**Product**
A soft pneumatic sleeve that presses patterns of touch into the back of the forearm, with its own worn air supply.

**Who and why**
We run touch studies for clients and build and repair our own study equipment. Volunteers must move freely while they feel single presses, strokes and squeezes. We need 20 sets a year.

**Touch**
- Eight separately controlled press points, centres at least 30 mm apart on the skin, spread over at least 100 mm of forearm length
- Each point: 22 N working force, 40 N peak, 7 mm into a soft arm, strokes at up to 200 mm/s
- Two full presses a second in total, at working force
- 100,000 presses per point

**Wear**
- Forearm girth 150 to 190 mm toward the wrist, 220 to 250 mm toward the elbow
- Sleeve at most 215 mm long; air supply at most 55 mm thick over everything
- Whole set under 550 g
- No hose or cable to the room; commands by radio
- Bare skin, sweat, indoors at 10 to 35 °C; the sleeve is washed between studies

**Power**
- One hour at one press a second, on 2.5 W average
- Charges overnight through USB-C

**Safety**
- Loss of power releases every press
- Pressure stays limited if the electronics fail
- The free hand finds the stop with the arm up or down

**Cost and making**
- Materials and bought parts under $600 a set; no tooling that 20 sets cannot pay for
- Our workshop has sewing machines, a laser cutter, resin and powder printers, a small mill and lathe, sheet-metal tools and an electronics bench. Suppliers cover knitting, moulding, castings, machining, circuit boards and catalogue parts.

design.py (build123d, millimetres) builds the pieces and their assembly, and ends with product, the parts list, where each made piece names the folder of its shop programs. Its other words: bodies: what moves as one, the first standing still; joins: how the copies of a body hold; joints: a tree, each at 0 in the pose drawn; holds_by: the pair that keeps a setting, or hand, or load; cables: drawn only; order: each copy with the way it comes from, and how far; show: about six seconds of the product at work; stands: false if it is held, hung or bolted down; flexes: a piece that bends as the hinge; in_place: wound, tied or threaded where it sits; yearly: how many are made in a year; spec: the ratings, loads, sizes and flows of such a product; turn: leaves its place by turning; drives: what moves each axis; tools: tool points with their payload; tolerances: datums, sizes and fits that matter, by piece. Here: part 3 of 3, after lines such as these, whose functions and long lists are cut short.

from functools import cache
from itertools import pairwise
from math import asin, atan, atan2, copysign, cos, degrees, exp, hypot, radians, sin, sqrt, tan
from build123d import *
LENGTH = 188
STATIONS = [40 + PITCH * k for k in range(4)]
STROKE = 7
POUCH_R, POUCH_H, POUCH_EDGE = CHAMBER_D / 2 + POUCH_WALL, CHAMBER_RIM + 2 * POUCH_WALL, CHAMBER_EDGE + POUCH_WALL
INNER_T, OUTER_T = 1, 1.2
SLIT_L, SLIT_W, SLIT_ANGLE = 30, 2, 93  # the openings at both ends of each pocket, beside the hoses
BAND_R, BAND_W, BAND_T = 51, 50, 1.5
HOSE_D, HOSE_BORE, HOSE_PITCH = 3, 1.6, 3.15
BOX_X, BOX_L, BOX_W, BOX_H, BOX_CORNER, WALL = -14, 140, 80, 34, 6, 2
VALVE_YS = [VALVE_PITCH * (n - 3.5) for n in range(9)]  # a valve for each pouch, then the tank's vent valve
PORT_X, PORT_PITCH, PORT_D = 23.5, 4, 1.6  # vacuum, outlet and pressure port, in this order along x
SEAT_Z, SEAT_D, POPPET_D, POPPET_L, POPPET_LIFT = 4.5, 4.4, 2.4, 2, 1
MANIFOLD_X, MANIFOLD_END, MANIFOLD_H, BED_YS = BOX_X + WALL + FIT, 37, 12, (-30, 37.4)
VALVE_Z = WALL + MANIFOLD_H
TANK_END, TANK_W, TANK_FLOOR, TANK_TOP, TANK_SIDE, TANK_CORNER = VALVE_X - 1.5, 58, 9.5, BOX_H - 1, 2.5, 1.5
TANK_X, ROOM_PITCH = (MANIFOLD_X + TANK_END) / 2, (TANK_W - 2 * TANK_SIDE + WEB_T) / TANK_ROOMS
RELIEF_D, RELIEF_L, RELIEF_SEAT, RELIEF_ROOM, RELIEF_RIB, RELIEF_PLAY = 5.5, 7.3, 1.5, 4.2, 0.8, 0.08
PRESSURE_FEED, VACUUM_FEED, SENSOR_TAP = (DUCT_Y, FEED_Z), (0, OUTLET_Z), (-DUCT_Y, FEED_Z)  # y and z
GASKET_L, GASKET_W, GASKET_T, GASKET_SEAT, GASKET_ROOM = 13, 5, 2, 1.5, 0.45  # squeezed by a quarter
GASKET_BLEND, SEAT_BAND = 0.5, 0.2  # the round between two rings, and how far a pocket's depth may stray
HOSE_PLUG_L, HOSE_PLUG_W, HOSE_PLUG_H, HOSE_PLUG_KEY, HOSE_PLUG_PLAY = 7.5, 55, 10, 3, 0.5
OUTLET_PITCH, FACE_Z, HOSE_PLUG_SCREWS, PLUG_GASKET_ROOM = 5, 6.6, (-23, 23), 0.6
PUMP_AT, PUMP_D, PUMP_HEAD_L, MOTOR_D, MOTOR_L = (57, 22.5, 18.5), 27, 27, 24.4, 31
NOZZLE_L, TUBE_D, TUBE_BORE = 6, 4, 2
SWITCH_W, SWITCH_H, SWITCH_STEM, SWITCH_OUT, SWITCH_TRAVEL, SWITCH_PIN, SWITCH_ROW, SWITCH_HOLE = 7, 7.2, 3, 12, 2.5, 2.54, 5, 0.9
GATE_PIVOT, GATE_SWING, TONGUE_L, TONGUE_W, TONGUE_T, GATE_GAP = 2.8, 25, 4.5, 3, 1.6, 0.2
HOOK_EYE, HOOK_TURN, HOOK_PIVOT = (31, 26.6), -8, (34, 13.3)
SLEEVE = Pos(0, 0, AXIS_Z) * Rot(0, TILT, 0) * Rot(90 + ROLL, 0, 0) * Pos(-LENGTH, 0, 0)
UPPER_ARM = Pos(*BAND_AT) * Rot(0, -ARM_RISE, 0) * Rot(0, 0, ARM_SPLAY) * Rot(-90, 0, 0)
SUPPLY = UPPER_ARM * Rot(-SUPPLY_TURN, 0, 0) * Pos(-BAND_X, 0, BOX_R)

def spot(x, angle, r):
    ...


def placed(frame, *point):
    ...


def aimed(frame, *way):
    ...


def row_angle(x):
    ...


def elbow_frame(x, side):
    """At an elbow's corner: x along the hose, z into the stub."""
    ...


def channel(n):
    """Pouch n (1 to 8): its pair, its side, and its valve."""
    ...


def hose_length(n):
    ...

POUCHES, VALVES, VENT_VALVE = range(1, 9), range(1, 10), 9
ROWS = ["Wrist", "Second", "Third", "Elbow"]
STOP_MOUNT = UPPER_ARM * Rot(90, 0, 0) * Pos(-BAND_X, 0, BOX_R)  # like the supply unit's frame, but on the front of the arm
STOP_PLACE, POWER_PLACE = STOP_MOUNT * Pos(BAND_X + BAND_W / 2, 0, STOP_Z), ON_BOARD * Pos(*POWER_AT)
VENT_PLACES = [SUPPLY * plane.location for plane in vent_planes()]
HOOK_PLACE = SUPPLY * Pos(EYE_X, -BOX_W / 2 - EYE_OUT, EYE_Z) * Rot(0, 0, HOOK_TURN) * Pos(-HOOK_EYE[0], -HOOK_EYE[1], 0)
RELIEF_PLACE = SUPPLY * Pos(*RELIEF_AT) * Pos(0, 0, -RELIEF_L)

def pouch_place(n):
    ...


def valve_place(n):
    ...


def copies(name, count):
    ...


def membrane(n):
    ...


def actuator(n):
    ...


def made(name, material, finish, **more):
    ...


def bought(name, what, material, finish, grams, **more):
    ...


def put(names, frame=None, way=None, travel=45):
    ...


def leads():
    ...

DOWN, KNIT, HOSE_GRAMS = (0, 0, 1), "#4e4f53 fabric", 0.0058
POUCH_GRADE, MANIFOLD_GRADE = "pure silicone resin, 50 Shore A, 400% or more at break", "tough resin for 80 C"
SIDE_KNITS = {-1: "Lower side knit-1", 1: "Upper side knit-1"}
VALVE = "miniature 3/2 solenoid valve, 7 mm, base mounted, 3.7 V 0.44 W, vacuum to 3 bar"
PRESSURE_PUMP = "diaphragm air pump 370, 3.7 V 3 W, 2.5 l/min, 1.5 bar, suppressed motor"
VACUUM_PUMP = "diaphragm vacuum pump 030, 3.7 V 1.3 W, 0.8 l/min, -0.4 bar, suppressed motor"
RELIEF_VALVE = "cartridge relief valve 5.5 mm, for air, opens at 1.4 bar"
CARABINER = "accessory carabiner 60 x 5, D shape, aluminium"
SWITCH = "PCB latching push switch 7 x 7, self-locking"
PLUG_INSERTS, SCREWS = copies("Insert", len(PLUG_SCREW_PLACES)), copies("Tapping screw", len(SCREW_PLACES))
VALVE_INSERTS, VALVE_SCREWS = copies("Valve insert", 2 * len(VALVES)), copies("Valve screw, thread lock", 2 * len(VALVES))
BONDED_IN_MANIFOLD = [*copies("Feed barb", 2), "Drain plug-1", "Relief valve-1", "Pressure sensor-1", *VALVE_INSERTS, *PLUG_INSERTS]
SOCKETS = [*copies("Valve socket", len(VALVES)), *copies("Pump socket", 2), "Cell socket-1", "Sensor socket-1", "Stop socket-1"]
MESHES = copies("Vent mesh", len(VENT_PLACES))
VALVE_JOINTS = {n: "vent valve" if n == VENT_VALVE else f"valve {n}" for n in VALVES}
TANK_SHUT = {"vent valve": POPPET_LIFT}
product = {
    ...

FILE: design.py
    "pieces": {
        **made("Outer knit", "fabric", KNIT),
        **made("Inner knit", "fabric", KNIT),
        **made("Lower side knit", "fabric", KNIT),
        **made("Upper side knit", "fabric", KNIT),
        **made("Closing flap", "fabric", KNIT),
        **made("Inner flap", "fabric", KNIT),
        **bought("Wrist edging", "braided nylon piping cord 2.2 mm, cut to length", "fabric", "#c4c6c9 fabric", 0.4),
        **bought("Elbow edging", "braided nylon piping cord 2.2 mm, cut to length", "fabric", "#c4c6c9 fabric", 0.5),
        **{k: v for row in ROWS for k, v in made(f"{row} actuator pair", "resin", "#e6e2d8 plastic", grade=POUCH_GRADE).items()},
        **{k: v for row in ROWS for k, v in made(f"{row} membrane", "fabric", "#2b2c33 fabric", flexible=True).items()},
        **{k: v for row in ROWS for k, v in made(f"{row} strap", "fabric", "#6b6d72 fabric").items()},
        **made("Loop tab", "fabric", "#a4a8ae fabric"),
        **made("Arm band", "fabric", "#1b1c1e fabric"),
        **made("Hook patch", "fabric", "#1b1c1e fabric"),
        **bought("Strap loop", "rectangular strap loop 25 mm, welded wire 2.5", "stainless steel 304", "stainless steel", 2.9),
        **bought("Band loop", "rectangular strap loop 50 mm, welded wire 3", "stainless steel 304", "blackened steel", 7.4),
        **bought("Barbed elbow", "reducing elbow, barbed on both legs, 1/16 x 1/8 inch, polycarbonate", "PC", "clear", 0.1),
        **bought("Stub ferrule", "hose crimp ferrule 6.4 x 3, stainless", "stainless steel 304", "stainless steel", 0.1),
        **bought("Hose barb", "hose barb 1/16 inch with a 3 mm bonding spigot, brass", "brass C360", "brass", 0.5),
        **bought("Feed barb", "hose barb 3/32 inch with a 3 mm bonding spigot, brass", "brass C360", "brass", 0.5),
        **{k: v for n in POUCHES for k, v in bought(f"Hose {n}", f"silicone hose 3 x 1.6, {hose_length(n)} long", "silicone", "#f1eef2 plastic", round(hose_length(n) * HOSE_GRAMS, 1), tube=HOSE_D).items()},
        **bought("Hose tie", "cable tie 2.5 x 100, nylon, 80 N", "pa66", "natural white nylon", 0.3, flexible=True),
        **bought("Pump tie", "cable tie 2.5 x 160, nylon, 80 N", "pa66", "natural white nylon", 0.45, flexible=True),
        **bought("Vacuum pump tie", "cable tie 2.5 x 100, nylon, 80 N", "pa66", "natural white nylon", 0.3, flexible=True),
        **bought("Carabiner frame", CARABINER, "aluminium 6061-T6", "black paint", 6),
        **bought("Carabiner gate", CARABINER, "aluminium 6061-T6", "aluminium", 1.5),
        **made("Housing", "PA12", "#232426 plastic"),
        **made("Lid", "PA12", "#232426 plastic"),
        **made("Cell cover", "PA12", "#232426 plastic"),
        **made("Stop mount", "PA12", "#232426 plastic"),
        **made("Manifold", "resin", "#c9ccd0 plastic", grade=MANIFOLD_GRADE),
        **made("Hose plug", "resin", "#c9ccd0 plastic", grade=MANIFOLD_GRADE),
        **made("Hose clamp", "resin", "#c9ccd0 plastic", grade=MANIFOLD_GRADE),
        **made("Valve gasket", "silicone", "#b5452f rubber"),
        **made("Plug gasket", "silicone", "#b5452f rubber"),
        **made("Power button", "resin", "grey plastic", folder="button"),
        **made("Controller board", "FR4", "green"),
        **made("Foam pad", "foam", "black foam"),
        **made("Pump cushion", "foam", "black foam"),
        **made("Vacuum cushion", "foam", "black foam"),
        **made("Filter frame", "foam", "black foam"),
        **made("Intake filter", "felt", "white felt"),
        **made("Vent mesh", "fabric", "#1b1c1e fabric"),
        **made("Socket cover", "silicone", "black rubber"),
        **bought("Relief valve", RELIEF_VALVE, "stainless steel 304", "stainless steel", 0.7),
        **bought("Relief poppet", RELIEF_VALVE, "stainless steel 304", "stainless steel", 0.1),
        **bought("Umbrella valve", "umbrella check valve 10 mm, silicone, opens at 0.01 bar", "silicone", "#b5452f rubber", 0.1),
        **bought("Solenoid valve", VALVE, "PBT-GF30", "#e8e6df plastic", 4.9),
        **bought("Valve poppet", VALVE, "stainless steel 304", "stainless steel", 0.1),
        **bought("Pressure pump head", PRESSURE_PUMP, "ABS", "white plastic", 14),
        **bought("Pressure pump motor", PRESSURE_PUMP, "steel DC01", "zinc steel", 48),
        **bought("Vacuum pump head", VACUUM_PUMP, "ABS", "black plastic", 5),
        **bought("Vacuum pump motor", VACUUM_PUMP, "steel DC01", "zinc steel", 11),
        **bought("Pressure tube", "silicone hose 4 x 2, 18 long", "silicone", "#f1eef2 plastic", 0.2, tube=TUBE_D),
        **bought("Vacuum tube", "silicone hose 4 x 2, 24 long", "silicone", "#f1eef2 plastic", 0.3, tube=TUBE_D),
        **bought("Battery cell", "lithium polymer pouch cell 102050, 3.7 V, 1 Ah, 3 A, with protection board and 10k thermistor, three leads", "cell in aluminium foil", "aluminium", 20),
        **bought("Pressure sensor", "pressure sensor module XGZP6847D, 0 to 200 kPa, I2C, 2.5 to 5.5 V, with four leads", "PPS-GF40", "black plastic", 0.9),
        **bought("Sensor socket", "Molex PicoBlade connector, 4 pins, 1 A", "pa66", "#efe9d6 plastic", 0.1),
        **bought("Sensor plug", "Molex PicoBlade connector, 4 pins, 1 A", "pa66", "white plastic", 0.07),
        **bought("Valve socket", "Molex PicoBlade connector, 2 pins, 1 A", "pa66", "#efe9d6 plastic", 0.06),
        **bought("Valve plug", "Molex PicoBlade connector, 2 pins, 1 A", "pa66", "white plastic", 0.04),
        **bought("Pump socket", "JST PH connector, 2 pins, 2 A", "pa66", "#efe9d6 plastic", 0.15),
        **bought("Pump plug", "JST PH connector, 2 pins, 2 A", "pa66", "white plastic", 0.1),
        **bought("Cell socket", "JST EH connector, 3 pins, 3 A", "pa66", "#efe9d6 plastic", 0.3),
        **bought("Cell plug", "JST EH connector, 3 pins, 3 A", "pa66", "white plastic", 0.2),
        **bought("Stop socket", "Molex PicoBlade connector, 3 pins, 1 A", "pa66", "#efe9d6 plastic", 0.08),
        **bought("Stop plug", "Molex PicoBlade connector, 3 pins, 1 A", "pa66", "white plastic", 0.05),
        **bought("Stop switch", SWITCH, "pa66", "black plastic", 0.62),
        **bought("Stop stem", SWITCH, "pom", "white plastic", 0.08),
        **bought("Stop button", "push-on switch cap 8 x 10, for a square stem of 3 mm, red", "ABS", "#c0281e plastic", 0.5),
        **bought("Power switch", SWITCH, "pa66", "black plastic", 0.62),
        **bought("Power stem", SWITCH, "pom", "white plastic", 0.08),
        "Insert": {"bought": "INSERT M2.5x4"},
        "Tapping screw": {"bought": "TAPPING 2.5x12"},
        "Plug screw": {"bought": "ISO7380 M2.5x16"},
        "Valve insert": {"bought": "INSERT M2x4"},
        "Valve screw, thread lock": {"bought": "ISO4762 M2x16"},
        "Drain plug": {"bought": "ISO2338 3x4"},
    },
    "bodies": {
        "sleeve": ["Outer knit-1"],
        **{f"pad {n}": [membrane(n)] for n in POUCHES},
        **{f"poppet {n}": [f"Valve poppet-{n}"] for n in VALVES},
        "relief poppet": ["Relief poppet-1"],
        "stop button": ["Stop stem-1", "Stop button-1"],
        "power button": ["Power stem-1", "Power button-1"],
        "gate": ["Carabiner gate-1"],
    },
    "joins": [
        # Membranes and flaps are lapped and sewn while the inner knit lies flat. The two layers are joined while the pockets are empty, and only where a presser foot has room:
        # round the cuffs, along the outer side of each hose channel, and along each flex strip in the open fields between the waists and between the tents.
        # No stitch lies in the narrow slot between two caps. Each stiff cap backs its pouch, and the inner knit holds it in.
        # At the elbow cuff each ribbon of four is whipped with thread, which is tacked to the inner knit by hand and takes a pull off the elbows
        *[[name, "Outer knit-1", "sew"] for name in ["Inner knit-1", *SIDE_KNITS.values(), "Wrist edging-1", "Elbow edging-1", *copies("Loop tab", 4), *(f"{row} strap-1" for row in ROWS)]],
        *[[name, "Inner knit-1", "sew"] for name in SIDE_KNITS.values()],  # flat-seamed; between the windows the membranes' laps back this seam
        ["Closing flap-1", SIDE_KNITS[1], "sew"], ["Inner flap-1", SIDE_KNITS[-1], "sew"],
        *[[membrane(n), name, "sew"] for n in POUCHES for name in ("Inner knit-1", SIDE_KNITS[channel(n)[1]])],
        # Both barbs of the elbow stretch the silicone stub by a quarter, which seals it. The ferrule, crimped 0.3 smaller, squeezes it into the room behind them, which locks it without glue.
        *[[f"{name}-{n}", actuator(n), "crimp"] for n in POUCHES for name in ("Barbed elbow", "Stub ferrule")],
        *[[f"Hose {n}-1", f"{barb}-{n}", "press"] for n in POUCHES for barb in ("Barbed elbow", "Hose barb")],
        *[[f"Hose {n}-1", "Hose clamp-1", "press"] for n in POUCHES],
        # Straps and band are set by hand: from 20 mm less girth to 57 more, for a small woman's arm to a large man's. Over all that range 17 mm or more of each tail grips,
        # 30 N at 7 N/cm2; a pouch's 40 N pull the strap with about 45 N, of which the tail takes half at most. Here they stay as drawn
        *[[f"Strap loop-{i}", f"Loop tab-{i}", "linked"] for i in range(1, 5)],
        *[["Hose tie-1", f"Hose {n}-1", "tie"] for n in POUCHES],
        ["Band loop-1", "Arm band-1", "linked"], ["Hook patch-1", "Arm band-1", "sew"],
        ["Stop switch-1", "Stop mount-1", "glue"],  # the band runs through the mount's tunnel, as through the housing's, and holds it there
        ["Carabiner frame-1", "Housing-1", "linked"],
        *[[name, "Manifold-1", "glue"] for name in BONDED_IN_MANIFOLD],  # epoxy fills the inserts' knurls: cured resin does not melt
        *[[f"Hose barb-{n}", "Hose plug-1", "glue"] for n in POUCHES],
        ["Umbrella valve-1", "Manifold-1", "snap"],
        ["Pressure tube-1", "Feed barb-1", "press"], ["Pressure tube-1", "Pressure pump head-1", "press"],
        ["Vacuum tube-1", "Feed barb-2", "press"], ["Vacuum tube-1", "Vacuum pump head-1", "press"],
        *[[pad, name, "glue"] for pad, load in zip(copies("Foam pad", 3), ("Battery cell-1", "Battery cell-1", "Vacuum pump head-1")) for name in ("Housing-1", load)],
        ["Pump cushion-1", "Pressure pump motor-1", "glue"],
        *[[tie, name, "tie"] for tie in copies("Pump tie", 2) for name in ("Pump cushion-1", "Housing-1")],
        ["Vacuum cushion-1", "Vacuum pump motor-1", "glue"],
        *[[tie, name, "tie"] for tie in copies("Vacuum pump tie", 2) for name in ("Vacuum cushion-1", "Housing-1")],
        *[[name, "Filter frame-1", "glue"] for name in ("Pressure pump head-1", "Intake filter-1")],
        *[[mesh, "Housing-1", "glue"] for mesh in MESHES],
        ["Socket cover-1", "Housing-1", "snap"],
        ["Stop button-1", "Stop stem-1", "press"],
        ["Power button-1", "Power stem-1", "rests"],  # guided on the switch's case, and captive under the lid
        *[[name, "Controller board-1", "solder"] for name in ["Power switch-1", *SOCKETS]],
    ],
    "joints": [
        # The pouch's skin wall and its membrane swell into the arm as a dome whose rim stays put, with no guide and no stop.
        *[{"name": f"push {n}", "type": "slide", "on": "sleeve", "moves": f"pad {n}", "at": list(placed(pouch_place(n), 0, 0, -1.5 * INNER_T)), "axis": list(aimed(pouch_place(n), 0, 0, -1)),
           "range": [0, STROKE], "flexes": membrane(n), "holds_by": "load"} for n in POUCHES],
        *[{"name": VALVE_JOINTS[n], "type": "slide", "on": "sleeve", "moves": f"poppet {n}", "at": list(placed(valve_place(n), 0, 0, SEAT_Z)), "axis": list(aimed(SUPPLY, -1, 0, 0)),
           "range": [0, POPPET_LIFT]} for n in VALVES],
        {"name": "relief valve", "type": "slide", "on": "sleeve", "moves": "relief poppet", "at": list(placed(RELIEF_PLACE, 0, 0, RELIEF_SEAT)), "axis": list(aimed(SUPPLY, 0, 0, 1)), "range": [0, POPPET_LIFT]},
        *[{"name": name, "type": "slide", "on": "sleeve", "moves": f"{name} button", "at": list(placed(place, 0, 0, SWITCH_H)), "axis": list(aimed(place, 0, 0, -1)),
           "range": [0, SWITCH_TRAVEL]} for name, place in (("stop", STOP_PLACE), ("power", POWER_PLACE))],
        {"name": "gate", "type": "hinge", "on": "sleeve", "moves": "gate", "at": list(placed(HOOK_PLACE, GATE_PIVOT, 0, 0)), "axis": list(aimed(HOOK_PLACE, 0, 0, 1)), "range": [0, GATE_SWING],
         "holds_by": ["Carabiner gate-1", "Carabiner frame-1"]},  # its own spring shuts it
    ],
    # 22 N at 0.84 bar and 40 N at 1.3 bar: about half and two thirds of what the 25 mm chamber would give as a piston. These are blocked forces, and the 7 mm the stroke into a soft arm at 1.3 bar.
    # Air: a stroke takes about 6 cm3 of free air, and the pump gives 15 cm3/s at 0.95 bar. From 1.3 bar the tank and its ducts, 19 cm3, fill one pouch to 0.9 bar at once.
    # At two strokes a second each pouch opens at 0.8 bar, and has 0.84 within 0.1 s; faster patterns are lighter (0.6 bar at four a second). All eight together start at 0.4 bar
    # and have 0.84 after 1.5 s. A released pouch blows off through the umbrella valve, which keeps the idle ones under 0.03 bar; the vacuum pump only draws it flat.
    # The vent valve lowers the tank to the pressure wanted, and empties it without current. The relief valve opens at 1.4 bar and passes all that the pump gives by 1.5.
    "drives": [{"joint": f"push {n}", "by": [actuator(n), membrane(n)], "rated": 22, "peak": 40, "speed": 200} for n in POUCHES],
    "tools": [{"on": membrane(n), "at": list(placed(pouch_place(n), 0, 0, -2 * INNER_T)), "payload_kg": 0} for n in POUCHES],  # they only press on the skin
    # Rails: the cell, guarded by its own protection board, gives 3.7 V and 3 A at most through an EH plug, a 2.5 A fuse and the power switch's transistor.
    # From there a regulator gives 3 V and 0.1 A to the radio controller and the pressure sensor (I2C, four leads with a PicoBlade plug), and the stop switch's
    # transistor gives the drive rail, 3.7 V, to valves and pumps.
    # Valves, behind a resettable 1.1 A fuse: eight for the pouches and the vent valve, 0.12 A each, with a MOSFET and a diode each, by a red and a black lead with
    # a PicoBlade plug. After 20 ms they are held at half their volts, 1 W for all nine.
    # Pumps: pressure (0.8 A) and vacuum (0.35 A), switched in the same way, with a PH plug. They start on a ramp of pulses, and the controller's comparator ends each pulse
    # when a shunt reads 1.5 A for both. Should that fail, a resettable 1.1 A fuse cuts off a stalled pressure pump; the vacuum pump stalls at half of what its plug bears.
    # The most that can flow is 1.2 + 1.5 + 0.1 = 2.8 A. With the drive rail cut all valves fall back, and pouches and tank empty into the air.
    # USB-C charges the cell with 0.25 A; the charger reads the cell's thermistor by its third lead, and charges only from 0 to 45 C, for 6 hours at most.
    # The board is varnished against sweat. The stop switch's transistor is held off by 470 ohms, so that even a wet bridge of 5 kilohms across the switch leaves it off.
    # The controller stops the drives when the pressure sensor's thermometer reads 50 C.
    "cables": leads(),
    "order": [
        put(["Housing-1"]),
        put(copies("Foam pad", 3), SUPPLY, DOWN),
        *[{"put": [mesh], "path": [list(aimed(place, 0, 0, -2)), list(aimed(SUPPLY, 0, 0, BOX_H))]} for mesh, place in zip(MESHES, VENT_PLACES)],
        put(["Socket cover-1"], SUPPLY, (0, -1, 0), 10),
        # Manifold and pumps are joined by their tubes on the bench, and go in together.
        {"group": "air unit", "steps": [
            put(["Manifold-1"]),
            put(["Drain plug-1", *VALVE_INSERTS], SUPPLY, DOWN),
            put(["Relief valve-1", "Relief poppet-1"], SUPPLY, DOWN, 15),
            put(PLUG_INSERTS, SUPPLY, (-1, 0, 0), 10),
            put(["Umbrella valve-1"], SUPPLY, (0, -1, 0), 10),
            put([*copies("Feed barb", 2), "Pressure sensor-1"], SUPPLY, (1, 0, 0), 15),
            put(copies("Valve gasket", len(VALVES)), SUPPLY, DOWN),
            *[put([f"Solenoid valve-{n}", f"Valve poppet-{n}"], SUPPLY, DOWN) for n in VALVES],
            put(VALVE_SCREWS, SUPPLY, DOWN),
            put(["Pressure tube-1", "Vacuum tube-1"], SUPPLY, (1, 0, 0), 15),
            put(["Pressure pump head-1", "Pressure pump motor-1"], SUPPLY, (1, 0, 0), 15),
            put(["Pump cushion-1"], SUPPLY, (1, 0, 0), 40),
            put(["Vacuum pump head-1", "Vacuum pump motor-1"], SUPPLY, (1, 0, 0), 60),
            put(["Vacuum cushion-1"], SUPPLY, (1, 0, 0), 30),
            put(["Filter frame-1"], SUPPLY, DOWN, 15),
            put(["Intake filter-1"], SUPPLY, DOWN, 15),
        ]},
        put(["@air unit"], SUPPLY, DOWN),
        put(SCREWS[8:], SUPPLY, DOWN),
        {"put": [*copies("Pump tie", 2), *copies("Vacuum pump tie", 2)], "in_place": "tied"},  # they lay open in their tunnels before the pumps went in
        put(["Battery cell-1"], SUPPLY, DOWN),
        put(["Cell cover-1"], SUPPLY, DOWN),
        {"group": "controller", "steps": [
            put(["Controller board-1"]),
            put(SOCKETS, SUPPLY, DOWN, 15),
            put(["Power switch-1", "Power stem-1"], SUPPLY, DOWN, 15),
            put(["Power button-1"], SUPPLY, DOWN, 15),
        ]},
        put(["@controller"], SUPPLY, DOWN),
        put(SCREWS[4:8], SUPPLY, DOWN),
        put([name.replace("socket", "plug") for name in SOCKETS], SUPPLY, DOWN),
        put(["Lid-1"], SUPPLY, DOWN),
        put(SCREWS[:4], SUPPLY, DOWN),
        {"group": "knit", "steps": [
            put(["Inner knit-1"]),
            *[put([name], SLEEVE, (0, side, 0), 30) for side, name in SIDE_KNITS.items()],
            *[put(copies(f"{row} membrane", 2), SLEEVE, (1, 0, 0), LENGTH) for row in ROWS],
            put(["Closing flap-1"], SLEEVE, (0, 0, -1), 20),
            put(["Inner flap-1"], SLEEVE, (1, 0, 0), LENGTH),
            put(["Outer knit-1"], SLEEVE, (0, 0, 1), 80),
            put(["Wrist edging-1"], SLEEVE, (-1, 0, 0), 15),
            put(["Elbow edging-1"], SLEEVE, (0, 0, 1), 80),
            put(copies("Strap loop", 4), SLEEVE, (0, 1, -1), 30),
            {"put": copies("Loop tab", 4), "in_place": "threaded"},
            {"put": [f"{row} strap-1" for row in ROWS], "in_place": "threaded"},
            # All machine sewing is done. From the skin side each rubber pair is worked through a slit and round its pocket, whose inner knit stretches by a quarter,
            # until both pouches drop into their caps. It comes out the same way for washing or renewal. Here it doesn't bend
            *[step for k, row in enumerate(ROWS) for step in (
                {"group": f"{row} actuators", "steps": [
                    put([f"{row} actuator pair-1"]),
                    *(put([f"{name}-{k + n}"], SLEEVE * elbow_frame(STATIONS[k], side), (0, 0, -1), 10) for n, side in ((1, -1), (5, 1)) for name in ("Stub ferrule", "Barbed elbow"))]},
                {"put": [f"@{row} actuators"], "turn": {"at": list(SLEEVE.position), "axis": list(aimed(SLEEVE, 1, 0, 0)), "angle": SLIT_ANGLE - row_angle(STATIONS[k])},
                 "path": [list(aimed(SLEEVE, *spot(0, 180 - SLIT_ANGLE, POUCH_H))), list(aimed(SLEEVE, LENGTH, 0, 0))]})],
            # The hoses are threaded down their channels, and pushed onto their elbows through the slits.
            *[{"put": [f"Hose {n}-1"], "in_place": "threaded"} for n in POUCHES],
            {"put": ["Hose tie-1"], "in_place": "tied"},
            # The clamp is slid up the hoses, and drawn back over the barbs once the hoses sit on them.
            put(["Hose clamp-1"], SUPPLY, (1, 0, 0), 15),
            {"group": "hose plug", "steps": [put(["Hose plug-1"]), put(copies("Hose barb", 8), SUPPLY, (-1, 0, 0), 10), put(["Plug gasket-1"], SUPPLY, (1, 0, 0), 10)]},
            put(["@hose plug"], SUPPLY, (1, 0, 0), 15),
        ]},
        # The hose plug goes in from outside, so the sleeve comes off without opening the supply.
        put(["@knit"], SUPPLY, (-1, 0, 0), 15),
        put(copies("Plug screw", 2), SUPPLY, (-1, 0, 0), 25),
        # The stop's cable already hangs out of the front wall; it is soldered to the switch before that is glued in.
        {"group": "stop", "steps": [
            put(["Stop mount-1"]),
            put(["Stop switch-1", "Stop stem-1"], STOP_MOUNT, DOWN),
            put(["Stop button-1"], STOP_MOUNT, DOWN, 15),
        ]},
        put(["@stop"], STOP_MOUNT, DOWN),
        put(["Band loop-1"], UPPER_ARM, (0, 1, 0), 30),
        {"put": ["Arm band-1"], "in_place": "threaded"},
        put(["Hook patch-1"], UPPER_ARM, (-1, 0, 0), BAND_W + 10),
        {"put": ["Carabiner frame-1"], "turn": {"at": list(placed(HOOK_PLACE, *HOOK_PIVOT, 0)), "axis": list(aimed(HOOK_PLACE, 0, 0, 1)), "angle": 180},
         "path": [list(aimed(HOOK_PLACE, -12, 0, 0)), list(aimed(HOOK_PLACE, 0, -30, 0))]},
        put(["Carabiner gate-1"], HOOK_PLACE, (0, 1, 0), 8),
    ],
    "show": [
        {"move": TANK_SHUT, "seconds": 0.1},
        *[{"move": {**{f"push {m}": STROKE * (m == n) for m in POUCHES}, **{f"valve {m}": POPPET_LIFT * (m == n) for m in POUCHES}}, "seconds": 0.5} for n in (1, 2, 3, 4, 8, 7, 6, 5)],
        {"move": {**{f"push {m}": STROKE - 1 for m in POUCHES}, **{f"valve {m}": POPPET_LIFT for m in POUCHES}}, "seconds": 1.6},
        {"move": {**{f"push {m}": 0 for m in POUCHES}, **{name: 0 for name in VALVE_JOINTS.values()}}, "seconds": 0.6},
    ],
    # The depth of each gasket's pocket is gauged from the face that closes it.
    "tolerances": {
        "Manifold": {"datums": [[MANIFOLD_END - 1, 0, VALVE_Z], [MANIFOLD_X, 0, TANK_TOP - WALL], [TANK_X, TANK_W / 2, TANK_TOP - WALL]],
                     "features": [{"at": [PORT_X + PORT_PITCH / 2, y, VALVE_Z - GASKET_SEAT], "place": SEAT_BAND} for y in VALVE_YS]},
        "Hose plug": {"datums": [[0, HOSE_PLUG_W / 2 - 1, 0], [-HOSE_PLUG_L / 2, 0, WALL + HOSE_PLUG_PLAY - FACE_Z], [-HOSE_PLUG_L / 2, HOSE_PLUG_W / 2, 0]],
                      "features": [{"at": [-GASKET_SEAT, 0, 0], "place": SEAT_BAND}]},
    },
    "stands": False,  # worn on the forearm and the upper arm
    "spec": {
        "grams": 440,
        "work": [{"drive": f"push {n}", "by": "fluid", "out": f"push {n}", "travel": STROKE, "newtons": 22, "rated": 40} for n in POUCHES],
        "loads": [{"in": name, "bar": 1.5} for name in ["Manifold-1", *(f"{row} actuator pair-1" for row in ROWS)]],  # the most that the relief valve allows
        "volts": 3.7, "watts": 2.5, "run_hours": 1,  # at one stroke a second; with both pumps running all the time it takes 4.9 W, and lasts 40 minutes
        "flows": [{"of": "air", "bar": 1.3, "in": list(placed(SUPPLY, PUMP_AT[0] - 1, *PRESSURE_FEED)), "out": list(placed(pouch_place(n), 0, 0, POUCH_H / 2)),
                   "open": {f"valve {n}": POPPET_LIFT, **TANK_SHUT}, "shut": {f"valve {n}": 0, **TANK_SHUT}, "bore": 0.8} for n in POUCHES],
    },
}
